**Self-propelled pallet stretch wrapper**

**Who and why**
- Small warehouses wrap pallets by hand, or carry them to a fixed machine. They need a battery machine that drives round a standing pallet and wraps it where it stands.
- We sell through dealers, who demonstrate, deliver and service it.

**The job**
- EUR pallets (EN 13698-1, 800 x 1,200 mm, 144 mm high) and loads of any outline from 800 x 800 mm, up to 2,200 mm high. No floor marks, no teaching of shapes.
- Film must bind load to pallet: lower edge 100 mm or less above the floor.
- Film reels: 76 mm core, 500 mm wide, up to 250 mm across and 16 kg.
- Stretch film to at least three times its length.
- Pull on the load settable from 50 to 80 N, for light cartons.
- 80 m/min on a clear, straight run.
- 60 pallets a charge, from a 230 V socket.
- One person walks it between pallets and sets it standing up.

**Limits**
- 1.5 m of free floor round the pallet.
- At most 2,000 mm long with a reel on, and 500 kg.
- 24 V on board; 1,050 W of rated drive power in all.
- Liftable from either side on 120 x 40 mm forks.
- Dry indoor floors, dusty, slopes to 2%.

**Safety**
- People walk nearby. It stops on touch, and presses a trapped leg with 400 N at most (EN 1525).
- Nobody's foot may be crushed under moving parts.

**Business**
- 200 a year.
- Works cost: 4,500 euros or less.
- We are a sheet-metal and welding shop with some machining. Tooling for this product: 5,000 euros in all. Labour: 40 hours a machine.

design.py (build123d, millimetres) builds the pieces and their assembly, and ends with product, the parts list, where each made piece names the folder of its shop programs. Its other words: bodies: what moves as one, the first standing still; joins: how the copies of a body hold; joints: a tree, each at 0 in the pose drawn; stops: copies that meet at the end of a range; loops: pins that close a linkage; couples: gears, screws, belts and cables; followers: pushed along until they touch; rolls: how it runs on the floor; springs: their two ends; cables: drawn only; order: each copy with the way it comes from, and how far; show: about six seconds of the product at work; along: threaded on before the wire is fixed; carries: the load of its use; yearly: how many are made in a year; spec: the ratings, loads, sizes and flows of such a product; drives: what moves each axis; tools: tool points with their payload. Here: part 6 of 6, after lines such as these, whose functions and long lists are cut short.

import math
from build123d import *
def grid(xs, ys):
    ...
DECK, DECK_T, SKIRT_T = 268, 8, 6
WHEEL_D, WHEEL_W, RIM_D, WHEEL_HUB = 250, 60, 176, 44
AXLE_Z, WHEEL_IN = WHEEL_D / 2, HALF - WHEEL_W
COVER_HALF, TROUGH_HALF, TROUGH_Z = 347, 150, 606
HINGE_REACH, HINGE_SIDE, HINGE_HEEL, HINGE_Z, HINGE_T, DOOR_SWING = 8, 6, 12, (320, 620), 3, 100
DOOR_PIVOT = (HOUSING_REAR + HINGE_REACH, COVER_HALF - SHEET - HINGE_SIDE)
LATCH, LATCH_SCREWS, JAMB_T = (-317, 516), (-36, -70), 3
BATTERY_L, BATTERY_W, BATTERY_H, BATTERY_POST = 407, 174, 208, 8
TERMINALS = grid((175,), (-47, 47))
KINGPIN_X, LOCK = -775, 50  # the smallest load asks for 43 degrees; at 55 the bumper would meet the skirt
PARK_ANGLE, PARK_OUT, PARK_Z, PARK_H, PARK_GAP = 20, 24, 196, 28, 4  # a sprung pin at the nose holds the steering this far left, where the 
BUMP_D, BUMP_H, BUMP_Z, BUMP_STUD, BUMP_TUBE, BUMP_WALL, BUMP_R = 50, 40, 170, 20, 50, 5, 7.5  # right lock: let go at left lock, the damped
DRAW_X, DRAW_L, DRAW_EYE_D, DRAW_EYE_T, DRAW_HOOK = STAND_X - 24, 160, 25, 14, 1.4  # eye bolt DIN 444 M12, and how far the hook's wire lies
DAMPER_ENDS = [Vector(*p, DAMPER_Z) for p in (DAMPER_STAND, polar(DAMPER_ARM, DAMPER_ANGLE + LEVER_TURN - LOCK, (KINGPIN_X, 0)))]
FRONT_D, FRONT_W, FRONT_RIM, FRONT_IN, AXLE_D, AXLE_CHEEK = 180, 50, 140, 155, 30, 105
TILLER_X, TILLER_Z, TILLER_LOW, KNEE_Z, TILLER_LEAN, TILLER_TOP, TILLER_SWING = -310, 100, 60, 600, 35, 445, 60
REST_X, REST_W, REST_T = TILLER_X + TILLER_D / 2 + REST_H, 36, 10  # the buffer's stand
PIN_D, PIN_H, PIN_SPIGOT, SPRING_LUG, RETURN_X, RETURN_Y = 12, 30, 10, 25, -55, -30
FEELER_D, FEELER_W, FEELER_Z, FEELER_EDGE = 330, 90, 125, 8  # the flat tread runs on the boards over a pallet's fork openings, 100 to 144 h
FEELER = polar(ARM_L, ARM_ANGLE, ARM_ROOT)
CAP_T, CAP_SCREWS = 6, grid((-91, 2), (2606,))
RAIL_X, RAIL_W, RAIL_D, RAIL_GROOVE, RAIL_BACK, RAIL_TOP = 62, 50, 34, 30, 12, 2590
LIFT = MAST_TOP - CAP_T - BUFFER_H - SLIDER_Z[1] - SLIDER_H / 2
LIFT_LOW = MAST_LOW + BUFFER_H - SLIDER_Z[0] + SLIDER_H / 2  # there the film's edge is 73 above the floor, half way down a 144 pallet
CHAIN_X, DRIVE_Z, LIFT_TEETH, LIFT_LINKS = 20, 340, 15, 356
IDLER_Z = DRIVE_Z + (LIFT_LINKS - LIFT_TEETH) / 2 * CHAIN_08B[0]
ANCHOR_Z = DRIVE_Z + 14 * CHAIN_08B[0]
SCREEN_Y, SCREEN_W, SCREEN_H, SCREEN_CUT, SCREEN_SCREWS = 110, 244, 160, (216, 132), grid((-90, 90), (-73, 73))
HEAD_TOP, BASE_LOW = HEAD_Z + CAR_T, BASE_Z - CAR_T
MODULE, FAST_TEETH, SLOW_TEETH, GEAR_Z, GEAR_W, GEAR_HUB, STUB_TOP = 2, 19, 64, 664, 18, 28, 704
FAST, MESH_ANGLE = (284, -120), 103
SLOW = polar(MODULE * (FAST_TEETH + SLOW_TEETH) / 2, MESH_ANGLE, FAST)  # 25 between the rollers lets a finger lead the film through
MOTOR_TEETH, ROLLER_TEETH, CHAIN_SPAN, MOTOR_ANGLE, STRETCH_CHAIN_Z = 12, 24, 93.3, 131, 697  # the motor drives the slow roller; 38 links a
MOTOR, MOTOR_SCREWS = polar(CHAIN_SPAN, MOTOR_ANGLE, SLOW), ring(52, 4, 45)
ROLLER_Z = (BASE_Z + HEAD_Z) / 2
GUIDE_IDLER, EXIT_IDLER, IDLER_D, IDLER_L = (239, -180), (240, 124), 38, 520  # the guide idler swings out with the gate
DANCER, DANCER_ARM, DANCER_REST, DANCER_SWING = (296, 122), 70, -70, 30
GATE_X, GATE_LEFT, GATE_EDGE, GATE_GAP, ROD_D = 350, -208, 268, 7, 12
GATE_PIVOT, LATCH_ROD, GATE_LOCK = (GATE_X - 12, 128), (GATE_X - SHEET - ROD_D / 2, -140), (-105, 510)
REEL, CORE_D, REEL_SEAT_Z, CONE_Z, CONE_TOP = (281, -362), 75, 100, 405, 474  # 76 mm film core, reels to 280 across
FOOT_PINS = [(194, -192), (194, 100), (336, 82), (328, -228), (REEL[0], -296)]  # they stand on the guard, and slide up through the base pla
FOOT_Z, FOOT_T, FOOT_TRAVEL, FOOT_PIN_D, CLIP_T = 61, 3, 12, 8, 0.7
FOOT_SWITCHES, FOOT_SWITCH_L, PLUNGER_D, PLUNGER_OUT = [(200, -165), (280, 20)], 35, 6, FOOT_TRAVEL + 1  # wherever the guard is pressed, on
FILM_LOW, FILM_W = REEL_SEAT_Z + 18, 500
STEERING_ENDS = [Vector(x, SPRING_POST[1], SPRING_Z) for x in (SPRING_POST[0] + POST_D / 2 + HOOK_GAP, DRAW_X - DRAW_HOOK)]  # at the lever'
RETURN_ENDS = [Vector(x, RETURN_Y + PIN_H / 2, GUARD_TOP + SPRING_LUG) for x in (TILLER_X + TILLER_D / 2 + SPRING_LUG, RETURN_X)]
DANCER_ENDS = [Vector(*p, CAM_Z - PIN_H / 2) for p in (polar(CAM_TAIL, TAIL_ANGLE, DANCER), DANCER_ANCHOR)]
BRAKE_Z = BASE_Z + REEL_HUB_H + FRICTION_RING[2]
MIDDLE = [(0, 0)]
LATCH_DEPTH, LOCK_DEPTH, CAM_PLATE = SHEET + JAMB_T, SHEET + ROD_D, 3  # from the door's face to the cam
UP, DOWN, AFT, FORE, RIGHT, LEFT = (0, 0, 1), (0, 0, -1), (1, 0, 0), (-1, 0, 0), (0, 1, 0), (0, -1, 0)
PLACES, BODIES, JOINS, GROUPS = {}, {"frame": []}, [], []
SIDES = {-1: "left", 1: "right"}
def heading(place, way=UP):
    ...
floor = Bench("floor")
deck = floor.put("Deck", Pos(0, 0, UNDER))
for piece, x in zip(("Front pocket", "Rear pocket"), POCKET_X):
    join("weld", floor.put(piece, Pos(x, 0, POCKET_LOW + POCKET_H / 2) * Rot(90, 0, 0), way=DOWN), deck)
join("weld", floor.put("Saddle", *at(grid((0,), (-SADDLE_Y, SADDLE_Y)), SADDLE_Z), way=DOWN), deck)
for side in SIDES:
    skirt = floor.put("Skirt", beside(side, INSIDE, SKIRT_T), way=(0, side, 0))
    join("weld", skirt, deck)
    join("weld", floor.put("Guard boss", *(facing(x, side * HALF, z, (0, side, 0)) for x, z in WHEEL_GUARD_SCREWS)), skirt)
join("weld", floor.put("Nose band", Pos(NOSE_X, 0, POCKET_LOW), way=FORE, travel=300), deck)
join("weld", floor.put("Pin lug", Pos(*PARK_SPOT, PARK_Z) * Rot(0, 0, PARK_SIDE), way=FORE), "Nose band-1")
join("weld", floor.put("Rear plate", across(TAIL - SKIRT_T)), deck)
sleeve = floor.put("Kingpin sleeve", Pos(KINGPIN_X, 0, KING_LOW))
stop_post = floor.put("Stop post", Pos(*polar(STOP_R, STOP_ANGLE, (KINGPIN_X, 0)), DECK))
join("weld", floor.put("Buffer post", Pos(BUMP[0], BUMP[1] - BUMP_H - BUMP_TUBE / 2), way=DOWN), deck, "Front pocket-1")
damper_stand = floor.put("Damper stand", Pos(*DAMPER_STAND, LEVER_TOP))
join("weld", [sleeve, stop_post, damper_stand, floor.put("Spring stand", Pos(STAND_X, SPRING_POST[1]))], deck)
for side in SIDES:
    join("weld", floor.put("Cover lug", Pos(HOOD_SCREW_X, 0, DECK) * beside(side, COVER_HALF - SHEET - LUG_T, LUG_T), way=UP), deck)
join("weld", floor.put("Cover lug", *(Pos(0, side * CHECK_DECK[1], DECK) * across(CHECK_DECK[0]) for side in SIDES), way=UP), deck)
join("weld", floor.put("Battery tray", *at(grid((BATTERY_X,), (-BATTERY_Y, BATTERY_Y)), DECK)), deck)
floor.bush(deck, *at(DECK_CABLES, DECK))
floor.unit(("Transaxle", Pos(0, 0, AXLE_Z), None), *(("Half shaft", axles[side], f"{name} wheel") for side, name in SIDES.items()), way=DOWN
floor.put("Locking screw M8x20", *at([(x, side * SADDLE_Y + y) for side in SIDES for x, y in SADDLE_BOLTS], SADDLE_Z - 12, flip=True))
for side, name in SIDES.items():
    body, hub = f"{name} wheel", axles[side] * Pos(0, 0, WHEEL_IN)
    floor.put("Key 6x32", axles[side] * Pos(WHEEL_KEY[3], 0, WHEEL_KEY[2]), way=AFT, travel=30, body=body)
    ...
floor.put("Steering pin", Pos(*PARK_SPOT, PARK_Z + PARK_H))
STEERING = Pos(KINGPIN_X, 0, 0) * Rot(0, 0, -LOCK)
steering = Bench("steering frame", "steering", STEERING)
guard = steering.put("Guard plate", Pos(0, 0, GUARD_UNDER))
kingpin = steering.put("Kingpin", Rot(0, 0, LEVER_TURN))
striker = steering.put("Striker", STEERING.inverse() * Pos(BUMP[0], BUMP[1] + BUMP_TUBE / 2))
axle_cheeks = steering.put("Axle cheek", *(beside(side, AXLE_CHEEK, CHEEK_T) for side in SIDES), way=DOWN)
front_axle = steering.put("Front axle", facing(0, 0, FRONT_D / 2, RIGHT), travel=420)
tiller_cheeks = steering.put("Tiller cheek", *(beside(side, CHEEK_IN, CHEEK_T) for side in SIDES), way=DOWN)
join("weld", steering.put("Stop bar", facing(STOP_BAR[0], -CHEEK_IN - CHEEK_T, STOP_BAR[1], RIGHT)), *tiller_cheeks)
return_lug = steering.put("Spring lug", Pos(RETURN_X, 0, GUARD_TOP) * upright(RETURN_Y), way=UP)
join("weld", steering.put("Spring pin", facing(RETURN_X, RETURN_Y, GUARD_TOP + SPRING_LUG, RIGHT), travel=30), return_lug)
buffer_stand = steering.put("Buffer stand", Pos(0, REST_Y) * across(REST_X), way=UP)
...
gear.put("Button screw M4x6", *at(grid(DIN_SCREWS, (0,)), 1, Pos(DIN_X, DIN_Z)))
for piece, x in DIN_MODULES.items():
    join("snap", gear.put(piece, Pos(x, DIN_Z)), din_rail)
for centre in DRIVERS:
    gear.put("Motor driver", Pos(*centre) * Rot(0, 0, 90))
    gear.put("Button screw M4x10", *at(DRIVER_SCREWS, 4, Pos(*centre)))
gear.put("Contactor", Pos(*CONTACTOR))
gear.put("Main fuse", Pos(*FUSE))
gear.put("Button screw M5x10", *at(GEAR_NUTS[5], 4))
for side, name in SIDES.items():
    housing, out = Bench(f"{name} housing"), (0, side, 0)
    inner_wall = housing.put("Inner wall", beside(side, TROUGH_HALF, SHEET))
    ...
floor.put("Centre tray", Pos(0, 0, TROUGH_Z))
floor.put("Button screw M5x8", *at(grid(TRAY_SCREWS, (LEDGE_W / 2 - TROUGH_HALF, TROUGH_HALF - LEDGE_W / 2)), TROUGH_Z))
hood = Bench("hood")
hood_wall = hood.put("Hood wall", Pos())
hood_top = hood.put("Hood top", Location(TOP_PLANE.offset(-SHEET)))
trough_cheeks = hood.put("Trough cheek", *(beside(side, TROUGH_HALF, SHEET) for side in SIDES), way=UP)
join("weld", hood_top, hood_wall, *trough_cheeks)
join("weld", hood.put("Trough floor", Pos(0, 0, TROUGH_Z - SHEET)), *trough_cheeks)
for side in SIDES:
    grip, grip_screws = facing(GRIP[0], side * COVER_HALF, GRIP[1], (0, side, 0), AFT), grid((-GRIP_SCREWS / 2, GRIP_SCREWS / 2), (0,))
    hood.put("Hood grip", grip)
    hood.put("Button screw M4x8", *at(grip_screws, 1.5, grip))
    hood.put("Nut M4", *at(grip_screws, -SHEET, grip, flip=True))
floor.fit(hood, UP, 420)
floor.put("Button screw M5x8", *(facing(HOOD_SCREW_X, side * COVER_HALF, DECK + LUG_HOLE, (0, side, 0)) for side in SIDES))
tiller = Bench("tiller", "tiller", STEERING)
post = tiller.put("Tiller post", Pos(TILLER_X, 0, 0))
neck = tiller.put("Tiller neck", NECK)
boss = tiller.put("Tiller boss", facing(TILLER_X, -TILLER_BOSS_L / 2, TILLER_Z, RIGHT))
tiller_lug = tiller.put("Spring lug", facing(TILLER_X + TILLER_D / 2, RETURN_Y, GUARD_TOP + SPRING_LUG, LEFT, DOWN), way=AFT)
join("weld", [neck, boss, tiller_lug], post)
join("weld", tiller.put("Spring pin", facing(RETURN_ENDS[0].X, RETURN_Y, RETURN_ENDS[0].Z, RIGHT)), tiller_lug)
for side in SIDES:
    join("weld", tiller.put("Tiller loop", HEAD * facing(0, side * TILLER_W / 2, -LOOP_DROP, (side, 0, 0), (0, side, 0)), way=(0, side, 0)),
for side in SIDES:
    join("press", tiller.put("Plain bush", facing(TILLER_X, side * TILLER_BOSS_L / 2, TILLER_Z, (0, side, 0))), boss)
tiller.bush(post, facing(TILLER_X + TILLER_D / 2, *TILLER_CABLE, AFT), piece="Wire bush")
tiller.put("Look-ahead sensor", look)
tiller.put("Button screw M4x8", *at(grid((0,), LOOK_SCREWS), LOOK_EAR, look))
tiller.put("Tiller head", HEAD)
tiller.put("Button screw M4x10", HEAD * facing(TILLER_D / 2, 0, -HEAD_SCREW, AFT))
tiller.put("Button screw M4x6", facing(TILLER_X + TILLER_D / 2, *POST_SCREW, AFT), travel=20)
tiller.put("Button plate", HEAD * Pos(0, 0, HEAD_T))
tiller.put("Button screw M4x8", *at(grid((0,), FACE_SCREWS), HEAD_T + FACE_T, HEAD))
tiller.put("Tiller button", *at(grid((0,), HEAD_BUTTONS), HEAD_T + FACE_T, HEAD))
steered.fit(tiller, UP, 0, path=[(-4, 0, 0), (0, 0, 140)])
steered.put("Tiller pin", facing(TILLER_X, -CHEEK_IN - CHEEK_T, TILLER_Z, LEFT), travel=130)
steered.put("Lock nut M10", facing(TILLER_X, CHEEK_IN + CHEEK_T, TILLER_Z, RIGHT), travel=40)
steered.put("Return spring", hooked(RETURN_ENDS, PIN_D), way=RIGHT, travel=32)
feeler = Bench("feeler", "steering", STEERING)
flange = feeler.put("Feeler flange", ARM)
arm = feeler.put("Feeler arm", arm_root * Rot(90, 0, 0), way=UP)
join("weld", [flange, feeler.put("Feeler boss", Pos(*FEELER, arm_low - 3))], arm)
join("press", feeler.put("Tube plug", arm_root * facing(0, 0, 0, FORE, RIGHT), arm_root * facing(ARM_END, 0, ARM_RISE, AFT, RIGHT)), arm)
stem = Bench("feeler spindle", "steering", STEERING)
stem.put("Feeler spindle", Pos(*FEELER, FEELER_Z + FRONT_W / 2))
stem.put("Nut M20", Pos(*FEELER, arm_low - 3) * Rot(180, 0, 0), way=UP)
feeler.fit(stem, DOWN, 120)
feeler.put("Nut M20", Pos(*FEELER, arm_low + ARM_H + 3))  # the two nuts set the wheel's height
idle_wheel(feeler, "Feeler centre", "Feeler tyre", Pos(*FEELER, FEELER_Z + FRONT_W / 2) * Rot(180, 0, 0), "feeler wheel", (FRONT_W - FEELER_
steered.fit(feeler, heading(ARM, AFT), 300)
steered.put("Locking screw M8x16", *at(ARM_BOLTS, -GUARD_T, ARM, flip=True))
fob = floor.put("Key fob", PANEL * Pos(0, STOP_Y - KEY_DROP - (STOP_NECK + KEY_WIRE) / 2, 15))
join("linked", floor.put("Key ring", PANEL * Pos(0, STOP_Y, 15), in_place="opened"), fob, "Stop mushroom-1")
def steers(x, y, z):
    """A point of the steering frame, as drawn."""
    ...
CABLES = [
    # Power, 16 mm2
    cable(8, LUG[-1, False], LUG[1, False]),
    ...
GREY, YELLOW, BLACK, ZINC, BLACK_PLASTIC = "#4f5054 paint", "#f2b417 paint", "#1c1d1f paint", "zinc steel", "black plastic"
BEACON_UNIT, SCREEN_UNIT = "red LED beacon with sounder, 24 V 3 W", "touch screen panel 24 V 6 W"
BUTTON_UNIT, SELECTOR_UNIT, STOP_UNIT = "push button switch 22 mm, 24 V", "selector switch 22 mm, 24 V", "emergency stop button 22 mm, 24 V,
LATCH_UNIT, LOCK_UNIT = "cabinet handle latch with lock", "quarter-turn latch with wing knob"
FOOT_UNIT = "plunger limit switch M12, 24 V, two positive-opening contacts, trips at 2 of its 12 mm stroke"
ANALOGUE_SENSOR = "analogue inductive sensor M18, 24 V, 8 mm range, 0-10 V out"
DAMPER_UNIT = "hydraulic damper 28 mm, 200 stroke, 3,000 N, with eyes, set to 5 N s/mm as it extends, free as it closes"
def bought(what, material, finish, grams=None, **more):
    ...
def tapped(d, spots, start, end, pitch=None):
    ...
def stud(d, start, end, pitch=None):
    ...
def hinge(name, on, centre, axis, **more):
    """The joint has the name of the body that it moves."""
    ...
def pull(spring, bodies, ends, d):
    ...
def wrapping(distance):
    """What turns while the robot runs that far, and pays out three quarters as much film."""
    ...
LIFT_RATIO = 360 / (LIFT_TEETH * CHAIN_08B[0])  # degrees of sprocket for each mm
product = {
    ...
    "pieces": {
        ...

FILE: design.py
        "Stop rubber": bought("rubber buffer sleeve 25 x 35 x 20", "rubber", "black rubber"),
        "Buffer": bought("rubber buffer 20 x 30 with M6 stud", "rubber", "black rubber", 15, threads=stud(6, 0, -CAP_T)),
        "Steering buffer": bought("rubber buffer 50 x 40 with M10 stud, 100 J", "rubber", "black rubber", 160, threads=stud(10, 0, -BUMP_STUD)),
        "Tiller buffer": bought("rubber buffer 30 x 20 with M8 stud, 70 Shore A, 10 J", "rubber", "black rubber", 30, threads=stud(8, 0, -REST_T)),
        "Damper body": bought(DAMPER_UNIT, "steel", BLACK, 520),
        "Damper rod": bought(DAMPER_UNIT, "steel", "chrome", 120),
        "Eye bolt": bought("eye bolt DIN 444 LB M12 x 160, 8.8", "steel", ZINC, threads=stud(12, -DRAW_EYE_D / 2, -DRAW_L)),
        "Steering pin": bought("indexing plunger M20 x 1.5 with rest position, 12 mm pin, 12 mm stroke", "steel", "blackened steel", 190, threads=stud(20, 0, -PARK_H, 1.5)),
        "Lead clip": bought("nylon P-clip 9 mm", "PA6", BLACK_PLASTIC),
        "Bumper lead clip": bought("nylon P-clip 4 mm", "PA6", BLACK_PLASTIC),
        "Drag chain bracket": bought("drag chain end bracket with cable strain relief", "PA6", BLACK_PLASTIC),
        "Tube plug": bought("ribbed plug for 60 x 40 tube", "HDPE", BLACK_PLASTIC),
        "Contact strip": bought("safety contact strip 74 x 4, 24 V, normally closed, trips at 25 N", "rubber", "#565a58 rubber", 620),
        "Battery": bought("sealed lead-acid battery 12 V 120 Ah, 407 x 174 x 216", "ABS", "#c9ccce plastic", 43000, threads=tapped(8, TERMINALS, BATTERY_H + BATTERY_POST, BATTERY_H - 6)),
        "Cable lug": bought("crimp cable lug 16 mm2, M8", "copper", "copper"),
        "Earth lug": bought("crimp ring terminal 2.5 mm2, M5", "copper", "copper"),
        "Traction controller": bought("brushed DC motor controller 24 V 70 A", "aluminium", "aluminium", 650),
        "Motor driver": bought("brushed DC motor driver 24 V 30 A", "aluminium", "#26282b paint", 320),
        "Charger": bought("battery charger, 110-230 V in by IEC C14 inlet, 24 V 15 A out, fused, with a mains-on contact", "aluminium", "aluminium", 2300),
        "Contactor": bought("DC contactor 24 V 125 A with a mirror contact", "PBT-GF30", BLACK_PLASTIC, 420),
        "Main fuse": bought("ANL fuse 80 A in its covered holder", "PBT-GF30", "#b3261e plastic", 120),
        "DIN rail": bought("top-hat rail EN 60715 35 x 7.5 x 400", "steel", ZINC),
        "Isolator": bought("DC isolator switch, 2 poles, 24 V 125 A", "ABS", "white plastic", 240),
        "Battery fuses": bought("fuse block, two 10 x 38 fuses on one 16 mm2 feed, 24 V, 25 A and 6 A", "ABS", "white plastic", 130),
        "Drive fuses": bought("fuse block, two 10 x 38 fuses on one 16 mm2 feed, 24 V, 25 A each", "ABS", "white plastic", 130),
        "Terminal strip": bought("distribution terminal strip, 7 ways at 15 mm, 35 mm2, 24 V 125 A, bridged 2 + 4 + 1", "PA6", "#3c6fb4 plastic", 420),
        "Safety relay": bought("configurable safety relay 24 V 4 W, 10 two-channel inputs, encoder speed monitor, 3 safe outputs, contactor monitoring", "ABS", "yellow plastic", 260),
        "PLC": bought("PLC 24 V 8 W, 14 inputs with two fast counters, 10 outputs, 2 analogue inputs, 3 analogue outputs", "ABS", "#d8d6cc plastic", 420),
        "Proximity switch": bought("inductive proximity switch M12, 24 V, PNP, 4 mm range", "brass", "chrome", 30, threads=stud(12, 0, 44, 1)),
        "Gate switch": bought("inductive safety switch M12, flush, 24 V, two monitored outputs, 4 mm range", "brass", "chrome", 30, threads=stud(12, 0, 44, 1)),
        "Foot switch": bought(FOOT_UNIT, "brass", "chrome", 25, threads=stud(12, 0, 26, 1)),
        "Foot plunger": bought(FOOT_UNIT, "steel", "stainless steel", 5),
        "Steering sensor": bought(ANALOGUE_SENSOR, "brass", "chrome", 60, threads=stud(18, 0, 38, 1)),
        "Straight switch": bought("inductive safety switch M18, flush, 24 V, two monitored outputs, 5 mm range", "brass", "chrome", 60, threads=stud(18, 0, 38, 1)),
        "Look-ahead sensor": bought("ultrasonic safety sensor, 24 V 1 W, two monitored outputs, lobe 70 x 20 degrees, set to 1,070 mm", "PBT-GF30", BLACK_PLASTIC, 45),
        "Dancer sensor": bought(ANALOGUE_SENSOR, "brass", "chrome", 60, threads=stud(18, 0, 38, 1)),
        "Photocell": bought("diffuse photocell M18, 24 V, 1 m range", "brass", "chrome", 60, threads=stud(18, 0, 44, 1)),
        "Sensor nut M12": {"bought": "ISO4035 M12x1"},
        "Sensor nut M18": bought("thin nut M18 x 1", "brass", "chrome", threads=tapped(18, MIDDLE, 0, 4, 1)),
        "Junction box": bought("junction box with 20 terminals, 24 V 32 A", "ABS", "#8c9094 plastic", 110),
        "Beacon base": bought(BEACON_UNIT, "ABS", "#2f3133 plastic", 110, threads=stud(20, 0, -16, 1.5)),
        "Beacon lens": bought(BEACON_UNIT, "PC", "#d0203a plastic", 70),
        "Beacon sounder": bought(BEACON_UNIT, "ABS", "#3a3f45 plastic", 70),
        "Beacon nut": bought("lock nut M20 x 1.5", "PA6", BLACK_PLASTIC, threads=tapped(20, MIDDLE, 0, 6, 1.5)),
        "Radio receiver": bought("radio remote control receiver 433 MHz, 24 V 1 W", "ABS", "#232426 plastic", 90),
        "Screen case": bought(SCREEN_UNIT, "ABS", "#6f7076 plastic", 750, threads=tapped(3, SCREEN_SCREWS, 0, 6)),
        "Screen glass": bought(SCREEN_UNIT, "glass", "#f2f5fa plastic", 60),
        "Button body": bought(BUTTON_UNIT, "zinc", "chrome", 40, threads=stud(22, 0, -16, 1)),
        "Yellow cap": bought(BUTTON_UNIT, "PC", "#dcd640 plastic", 3),
        "Blue cap": bought(BUTTON_UNIT, "PC", "#2b5c9e plastic", 3),
        "Red cap": bought(BUTTON_UNIT, "PC", "#d23a48 plastic", 3),
        "Green cap": bought(BUTTON_UNIT, "PC", "#4f9468 plastic", 3),
        "Selector body": bought(SELECTOR_UNIT, "ABS", BLACK_PLASTIC, 40, threads=stud(22, 0, -16, 1)),
        "Selector knob": bought(SELECTOR_UNIT, "ABS", BLACK_PLASTIC, 6),
        "Stop body": bought(STOP_UNIT, "zinc", "chrome", 45, threads=stud(22, 0, -16, 1)),
        "Stop mushroom": bought(STOP_UNIT, "PC", "#dc3040 plastic", 15),
        "Panel nut": bought("panel nut M22 x 1", "brass", "chrome", threads=tapped(22, MIDDLE, 0, 5, 1)),
        "Battery gauge": bought("battery gauge with hour counter, 52 mm, 24 V", "ABS", BLACK_PLASTIC, 90, threads=stud(52, 0, -16, 1.5)),
        "Gauge nut": bought("ring nut M52 x 1.5", "ABS", BLACK_PLASTIC, threads=tapped(52, MIDDLE, 0, 8, 1.5)),
        "Key ring": bought("wire key loop 1.5 mm", "steel", "stainless steel"),
        "Key fob": bought("key fob transmitter 433 MHz with its own cell, paired with the radio receiver", "ABS", "#9a5c2c plastic"),
        "Tiller button": bought("push button switch 12 mm, 24 V", "steel", "#3a3c3e paint", 12, threads=stud(12, 0, -12, 1)),
        "Hood grip": bought("recessed pull, stainless, 132 x 38", "steel", "stainless steel"),
        "Latch body": bought(LATCH_UNIT, "zinc", BLACK, 160, threads=tapped(4, grid((0,), LATCH_SCREWS), 0, 7)),
        "Latch lock": bought(LATCH_UNIT, "zinc", "chrome", 30),
        "Latch handle": bought(LATCH_UNIT, "zinc", BLACK, 90, threads=tapped(5, MIDDLE, 0.2 - LATCH_DEPTH - CAM_PLATE, 8 - LATCH_DEPTH)),
        "Lock barrel": bought(LOCK_UNIT, "zinc", "chrome", 40, threads=stud(22, 0, 0.3 - LOCK_DEPTH, 1)),
        "Lock knob": bought(LOCK_UNIT, "zinc", "chrome", 45, threads=tapped(5, MIDDLE, 0.2 - LOCK_DEPTH - CAM_PLATE, 8 - LOCK_DEPTH)),
        "Latch cam": bought("latch cam 45 for an 8 mm square", "steel", ZINC),
        "Battery rod": {"bought": "ROD M8x235"},
        "Standoff M6": {"bought": "STANDOFF M6x12"},
        "Standoff M3": {"bought": "STANDOFF M3x12"},
        "Clinch nut M4": {"bought": "CLINCH M4"},
        "Clinch nut M5": {"bought": "CLINCH M5"},
        "Clinch nut M6": {"bought": "CLINCH M6"},
        "Locking screw M6x12": bought("socket cap screw M6 x 12 with a locking patch, DIN 267-28", "steel", "blackened steel", threads=stud(6, 0, -12)),
        "Locking screw M6x30": bought("socket cap screw M6 x 30 with a locking patch, DIN 267-28", "steel", "blackened steel", threads=stud(6, 0, -30)),
        "Locking screw M8x16": bought("socket cap screw M8 x 16 with a locking patch, DIN 267-28", "steel", "blackened steel", threads=stud(8, 0, -16)),
        "Locking screw M8x20": bought("socket cap screw M8 x 20 with a locking patch, DIN 267-28", "steel", "blackened steel", threads=stud(8, 0, -20)),
        "Grooved pin": bought("grooved pin ISO 8740 4 x 40", "steel", "steel"),
        "Clip 5": {"bought": "DIN6799 5"},
        "Clip 6": {"bought": "DIN6799 6"},
        "Washer M5": {"bought": "ISO7089 M5"},
        "Hinge washer": bought("small washer ISO 7092 M6, 6.4 x 11 x 1.6", "steel", ZINC),
        "Washer M12": {"bought": "ISO7089 M12"},
        "Washer M20": {"bought": "ISO7089 M20"},
        "Nut M4": {"bought": "ISO4032 M4"},
        "Nut M8": {"bought": "ISO4032 M8"},
        "Nut M12": {"bought": "ISO4032 M12"},
        "Nut M20": {"bought": "ISO4032 M20"},
        "Lock nut M8": {"bought": "ISO7040 M8"},
        "Lock nut M10": {"bought": "ISO7040 M10"},
        "Lock nut M12": {"bought": "ISO7040 M12"},
        "Lock nut M20": {"bought": "ISO7040 M20"},
        "Cap screw M3x6": {"bought": "ISO4762 M3x6"},
        "Cap screw M5x10": {"bought": "ISO4762 M5x10"},
        "Cap screw M5x14": {"bought": "ISO4762 M5x14"},
        "Cap screw M5x16": {"bought": "ISO4762 M5x16"},
        "Cap screw M6x10": {"bought": "ISO4762 M6x10"},
        "Cap screw M6x12": {"bought": "ISO4762 M6x12"},
        "Cap screw M6x16": {"bought": "ISO4762 M6x16"},
        "Button screw M4x6": {"bought": "ISO7380 M4x6"},
        "Button screw M4x8": {"bought": "ISO7380 M4x8"},
        "Button screw M4x10": {"bought": "ISO7380 M4x10"},
        "Button screw M5x8": {"bought": "ISO7380 M5x8"},
        "Button screw M5x10": {"bought": "ISO7380 M5x10"},
        "Button screw M6x8": {"bought": "ISO7380 M6x8"},
        "Button screw M6x10": {"bought": "ISO7380 M6x10"},
        "Button screw M6x16": {"bought": "ISO7380 M6x16"},
        "Hex bolt M5x16": {"bought": "ISO4017 M5x16"},
        "Hex bolt M8x12": {"bought": "ISO4017 M8x12"},
        "Hex bolt M8x55": {"bought": "ISO4017 M8x55"},
        "Hex bolt M12x25": {"bought": "ISO4017 M12x25"},
        "Hex bolt M12x40": {"bought": "ISO4017 M12x40"},
        "Sunk screw M6x16": {"bought": "ISO10642 M6x16"},
        "Set screw M5x16": {"bought": "ISO4026 M5x16"},
        "Set screw M6x25": {"bought": "ISO4026 M6x25"},
        "Dowel 6x60": {"bought": "ISO2338 6x60"},
        "Dowel 8x16": bought("grooved pin ISO 8740 8 x 16", "steel", "steel"),
    },

    "bodies": BODIES,
    "joins": JOINS,
    "joints": [
        *(hinge(f"{name} wheel", "frame", (0, side * (WHEEL_IN + WHEEL_W / 2), AXLE_Z), LEFT) for side, name in SIDES.items()),
        hinge("steering", "frame", (KINGPIN_X, 0, DECK), UP, range=[0, 2 * LOCK]),
        hinge("damper", "frame", DAMPER_ENDS[0], UP, range=[-9, 3]),
        {"name": "damper rod", "type": "slide", "on": "damper", "moves": "damper rod", "at": DAMPER_ENDS[1], "axis": -DAMPER_WAY, "range": [0, 128]},
        *(hinge(f"{name} front wheel", "steering", steers(0, side * (FRONT_IN + FRONT_W / 2), FRONT_D / 2), heading(STEERING, LEFT)) for side, name in SIDES.items()),
        hinge("tiller", "steering", steers(TILLER_X, 0, TILLER_Z), heading(STEERING, LEFT), range=[0, TILLER_SWING], holds_by="hand"),
        hinge("feeler wheel", "steering", steers(*FEELER, FEELER_Z), UP),
        {"name": "lift", "type": "slide", "on": "frame", "moves": "carriage", "at": (RAIL_X, 0, ANCHOR_Z), "axis": UP, "range": [LIFT_LOW, LIFT]},
        hinge("lift sprocket", "frame", (CHAIN_X, 0, DRIVE_Z), AFT),
        hinge("top sprocket", "frame", (CHAIN_X, 0, IDLER_Z), AFT),
        hinge("stretch motor", "carriage", (*MOTOR, STRETCH_CHAIN_Z), UP),
        *(hinge(name, "carriage", (*spot, ROLLER_Z), UP) for name, spot in (("fast roller", FAST), ("slow roller", SLOW), ("exit idler", EXIT_IDLER))),
        hinge("dancer", "carriage", (*DANCER, ROLLER_Z), DOWN, range=[0, DANCER_SWING], holds_by="load"),  # 35 to 95 N of film pull
        hinge("dancer roller", "dancer", (*DANCER_ROLLER, ROLLER_Z), UP),
        hinge("reel", "carriage", (*REEL, BRAKE_Z), UP, holds_by=["Drag disc-1", "Friction ring-1"]),
        hinge("gate", "carriage", (*GATE_PIVOT, ROLLER_Z), UP, range=[0, 90], after={"gate lock": 90}),
        hinge("guide idler", "gate", (*GUIDE_IDLER, ROLLER_Z), UP),
        hinge("gate lock", "gate", (GATE_X, *GATE_LOCK), AFT, range=[0, 90], holds_by=["Latch cam-1", "Tie rod-2"]),
        {"name": "foot guard", "type": "slide", "on": "carriage", "moves": "foot guard", "at": (*FAST, FOOT_Z), "axis": UP, "range": [0, FOOT_TRAVEL]},
        *({"name": f"foot plunger {k}", "type": "slide", "on": "carriage", "moves": f"foot plunger {k}", "at": (*spot, BASE_LOW), "axis": UP, "range": [0, FOOT_TRAVEL]} for k, spot in enumerate(FOOT_SWITCHES, 1)),
        *(hinge(f"{name} door", "frame", (DOOR_PIVOT[0], side * DOOR_PIVOT[1], HINGE_Z[0]), (0, 0, -side), range=[0, DOOR_SWING], after={f"{name} latch": 90}) for side, name in SIDES.items()),
        *(hinge(f"{name} latch", f"{name} door", (LATCH[0], side * COVER_HALF, LATCH[1]), LEFT, range=[0, 90], holds_by=[f"Latch cam-{k + 2}", f"Jamb-{k + 1}"]) for k, (side, name) in enumerate(SIDES.items())),
    ],
    "stops": [
        {"joint": "steering", "at": 0, "between": ["Striker-1", "Steering buffer-1"]},
        {"joint": "steering", "at": 2 * LOCK, "between": ["Steering lever-1", "Stop rubber-1"]},
        {"joint": "tiller", "at": 0, "between": ["Tiller post-1", "Tiller buffer-1"]},
        {"joint": "tiller", "at": TILLER_SWING, "between": ["Tiller post-1", "Stop bar-1"]},
        {"joint": "lift", "at": LIFT_LOW, "between": ["Slider-1", "Buffer-1"]},
        {"joint": "lift", "at": LIFT, "between": ["Slider-3", "Buffer-3"]},
        {"joint": "dancer", "at": 0, "between": ["Dancer arm-1", "Dowel 8x16-1"]},
        {"joint": "dancer", "at": DANCER_SWING, "between": ["Dancer arm-1", "Dowel 8x16-2"]},
        {"joint": "gate", "at": 90, "between": ["Gate lug-1", "Dowel 8x16-4"]},
        *({"joint": f"{name} door", "at": DOOR_SWING, "between": [f"Door lug-{2 * k + 1}", f"Housing shell-{k + 1}"]} for k, name in enumerate(SIDES.values())),
        {"joint": "foot guard", "at": 0, "between": ["Clip 6-3", "Base plate-1"]},
        {"joint": "foot guard", "at": FOOT_TRAVEL, "between": ["Guard pin-1", "Base plate-1"]},
    ],
    "loops": [{"between": ["damper rod", "steering"], "at": DAMPER_ENDS[1], "axis": UP}],
    "couples": [
        {"follows": "lift sprocket", "drive": "lift", "ratio": LIFT_RATIO, "between": ["Lift sprocket-1", "Chain comb-1"], "belt": "Lift chain-1"},
        {"follows": "top sprocket", "drive": "lift sprocket", "between": ["Top sprocket-1", "Lift sprocket-1"], "belt": "Lift chain-1"},
        {"follows": "stretch motor", "drive": "slow roller", "ratio": ROLLER_TEETH / MOTOR_TEETH, "between": ["Motor sprocket-1", "Roller sprocket-1"], "belt": "Stretch chain-1"},
        {"follows": "fast roller", "drive": "slow roller", "ratio": -SLOW_TEETH / FAST_TEETH, "between": ["Fast gear-1", "Slow gear-1"]},
    ],
    "followers": [{"joint": f"foot plunger {k}", "between": [f"Foot plunger-{k}", "Foot guard-1"], "toward": -1} for k in (1, 2)],
    "springs": [
        {"copy": "Steering spring-1", "from": ["steering", STEERING_ENDS[0]], "to": ["frame", STEERING_ENDS[1]]},
        pull("Return spring-1", ("tiller", "steering"), [steers(*end) for end in RETURN_ENDS], PIN_D),
        pull("Dancer spring-1", ("dancer", "carriage"), DANCER_ENDS, PIN_D),
        *({"copy": f"Guard spring-{k + 1}", "from": ["foot guard", (x, y, FOOT_Z + FOOT_T)], "to": ["carriage", (x, y, BASE_LOW)]} for k, (x, y) in enumerate(FOOT_PINS)),
    ],
    "drives": [
        # 500 W at 115 rpm gives 38 N m through the gears; 115 rpm is 90 m/min
        # Over 50 m/min it runs only while the look-ahead sensor is clear and the straight switch is made; in a turn the PLC holds the front wheels to 50 m/min, which is about 35 at the rear axle in the tightest corner
        # The first lap runs at 50 m/min; the PLC notes its corners by the encoder, and on later laps begins to slow 600 before each
        # From 53 m/min, where the speed monitor trips, it stops within 210 of the bumper's 216 of give, and the band pushes back with about 300 N. Sideways it makes 1.4 m/s2 at most, where 2.9 would tip the raised carriage
        # One motor and one brake serve both wheels through the differential; each wheel is listed with its half
        *({"joint": f"{name} wheel", "by": ["Transaxle-1", f"Half shaft-{k + 1}"], "rated": 19, "peak": 48, "speed": 690, "brake": True} for k, name in enumerate(SIDES.values())),
        # 40 N m from the worm on a 30.5 mm sprocket radius; 26 rpm is 5 m/min. Carriage, reel and sliders ask 1,100 N
        # Its brake holds 2 N m on the motor's shaft, where the carriage brings back 0.4
        {"joint": "lift", "by": ["Lift gear motor-1", "Lift shaft-1"], "rated": 1300, "peak": 1900, "speed": 83, "brake": True},
        # 8.6 N m at 300 rpm, through 12:24 and 64:19, feeds 92 m/min. Stretching with 240 N asks 13.7 N m here, as the film gives back 30% at the slow roller
        {"joint": "slow roller", "by": ["Stretch gear motor-1", "Stretch shaft-1"], "rated": 16.6, "peak": 31, "speed": 900},
    ],
    "tools": [{"on": "Reel seat-1", "at": (*REEL, FILM_LOW + FILM_W / 2), "payload_kg": 16}],
    "carries": [{"on": ["Reel seat-1"], "newtons": 160}],
    "rolls": {"along": FORE, "wheels": [[f"{name} wheel", f"Rear tyre-{k + 1}"] for k, name in enumerate(SIDES.values())]},
    # Supply: two 12 V 120 Ah batteries in series, through the 80 A main fuse, which passes the motors' joint peak of 115 A for a minute. 16 mm2 reaches every fuse.
    #   Charger, 15 A, 2.5 mm2: through its own 25 A fuse to the battery side of the isolator, so it charges with the machine off.
    #   Mains reaches the charger alone, at its fused inlet behind the right door, and its earth goes on to the deck.
    #   Drive rail, 24 V 125 A, after isolator and contactor: traction controller (70 A), and through a 25 A fuse each the lift driver and the stretch driver (2.5 mm2).
    #   Control rail, 24 V 3.5 A, through a 6 A fuse and the isolator's second pole: safety relay and its sensors, PLC, and through the PLC the screen, the other sensors and the beacon's relay.
    #   Brake rail, 24 V 1.6 A, from an output of the safety relay to the relay board.
    # Traction motor (26 A, 66 A peak): traction controller, 2 x 10 mm2 through the deck. Its brake (1 A): relay K1. Its encoder: the safety relay, which passes the pulses on to the PLC.
    # Lift motor (13 A, 19 A peak) and stretch motor (16 A, 30 A for seconds): one driver each, 2 x 2.5 mm2; the stretch motor's goes by the drag chain and the junction box. Lift brake (0.6 A): relay K2.
    # PLC inputs: steering sensor, lift encoder, two lift limits, tiller buttons (one lead, through the kingpin), radio receiver.
    #   Laps: the PLC adds up the change of heading, travel x tan(steering angle) / 775, and counts 360 degrees as a lap, whatever the load's shape.
    #   A cycle starts only with the steering at rest within 8 degrees of straight, which it is only with the feeler on the load, 16 degrees or more from dead centre, pressing 250 N at most.
    #   Past 48 degrees the feeler has lost the load, and the machine stops. At each cycle's first corner the steering sensor must agree with the straight switch.
    # The screen has supply and serial link in one cable, and passes on the panel's buttons, selector and gauge. The beacon (0.2 A) is on relay K3.
    # Safety relay, two channels each: stop button, bumper strip, gate switch, both foot switches, brake release switch, the charger's mains-on contact.
    #   Any of them opens the contactor, whose mirror contact is read back, cuts the brake rail so that both brakes close, and takes the enable from the drivers (the traction controller's runs in its signal cable).
    #   While the blue button is held, it overrides the bumper and the foot switches alone, and the drivers give only lift up and a creep astern: that frees what was caught.
    # Speed monitor, in the safety relay: it opens the contactor and closes the brakes over 53 m/min, unless the straight switch is made and the look-ahead sensor has been clear for 2 m; then over 95.
    #   The sensor sees 800 beyond the bumper. From an echo the speed must fall at 1.5 m/s2, which brings 90 m/min down to 50 in 670, delay included.
    "cables": CABLES,
    "order": GROUPS + floor.steps,
    "show": [
        {"move": {"steering": LOCK, "lift": LIFT_LOW}, "seconds": 1},
        {"move": {"lift": LIFT, "dancer": 20, **wrapping(700)}, "seconds": 3, "steady": True},
        {"move": {"steering": 0, "dancer": 8}, "seconds": 0.7},
        {"move": {"steering": LOCK, "lift": 400, "dancer": 20, **wrapping(1200)}, "seconds": 2.3, "steady": True},
    ],
    "spec": {"grams": 435000, "volts": 24, "watts": 1050},
}
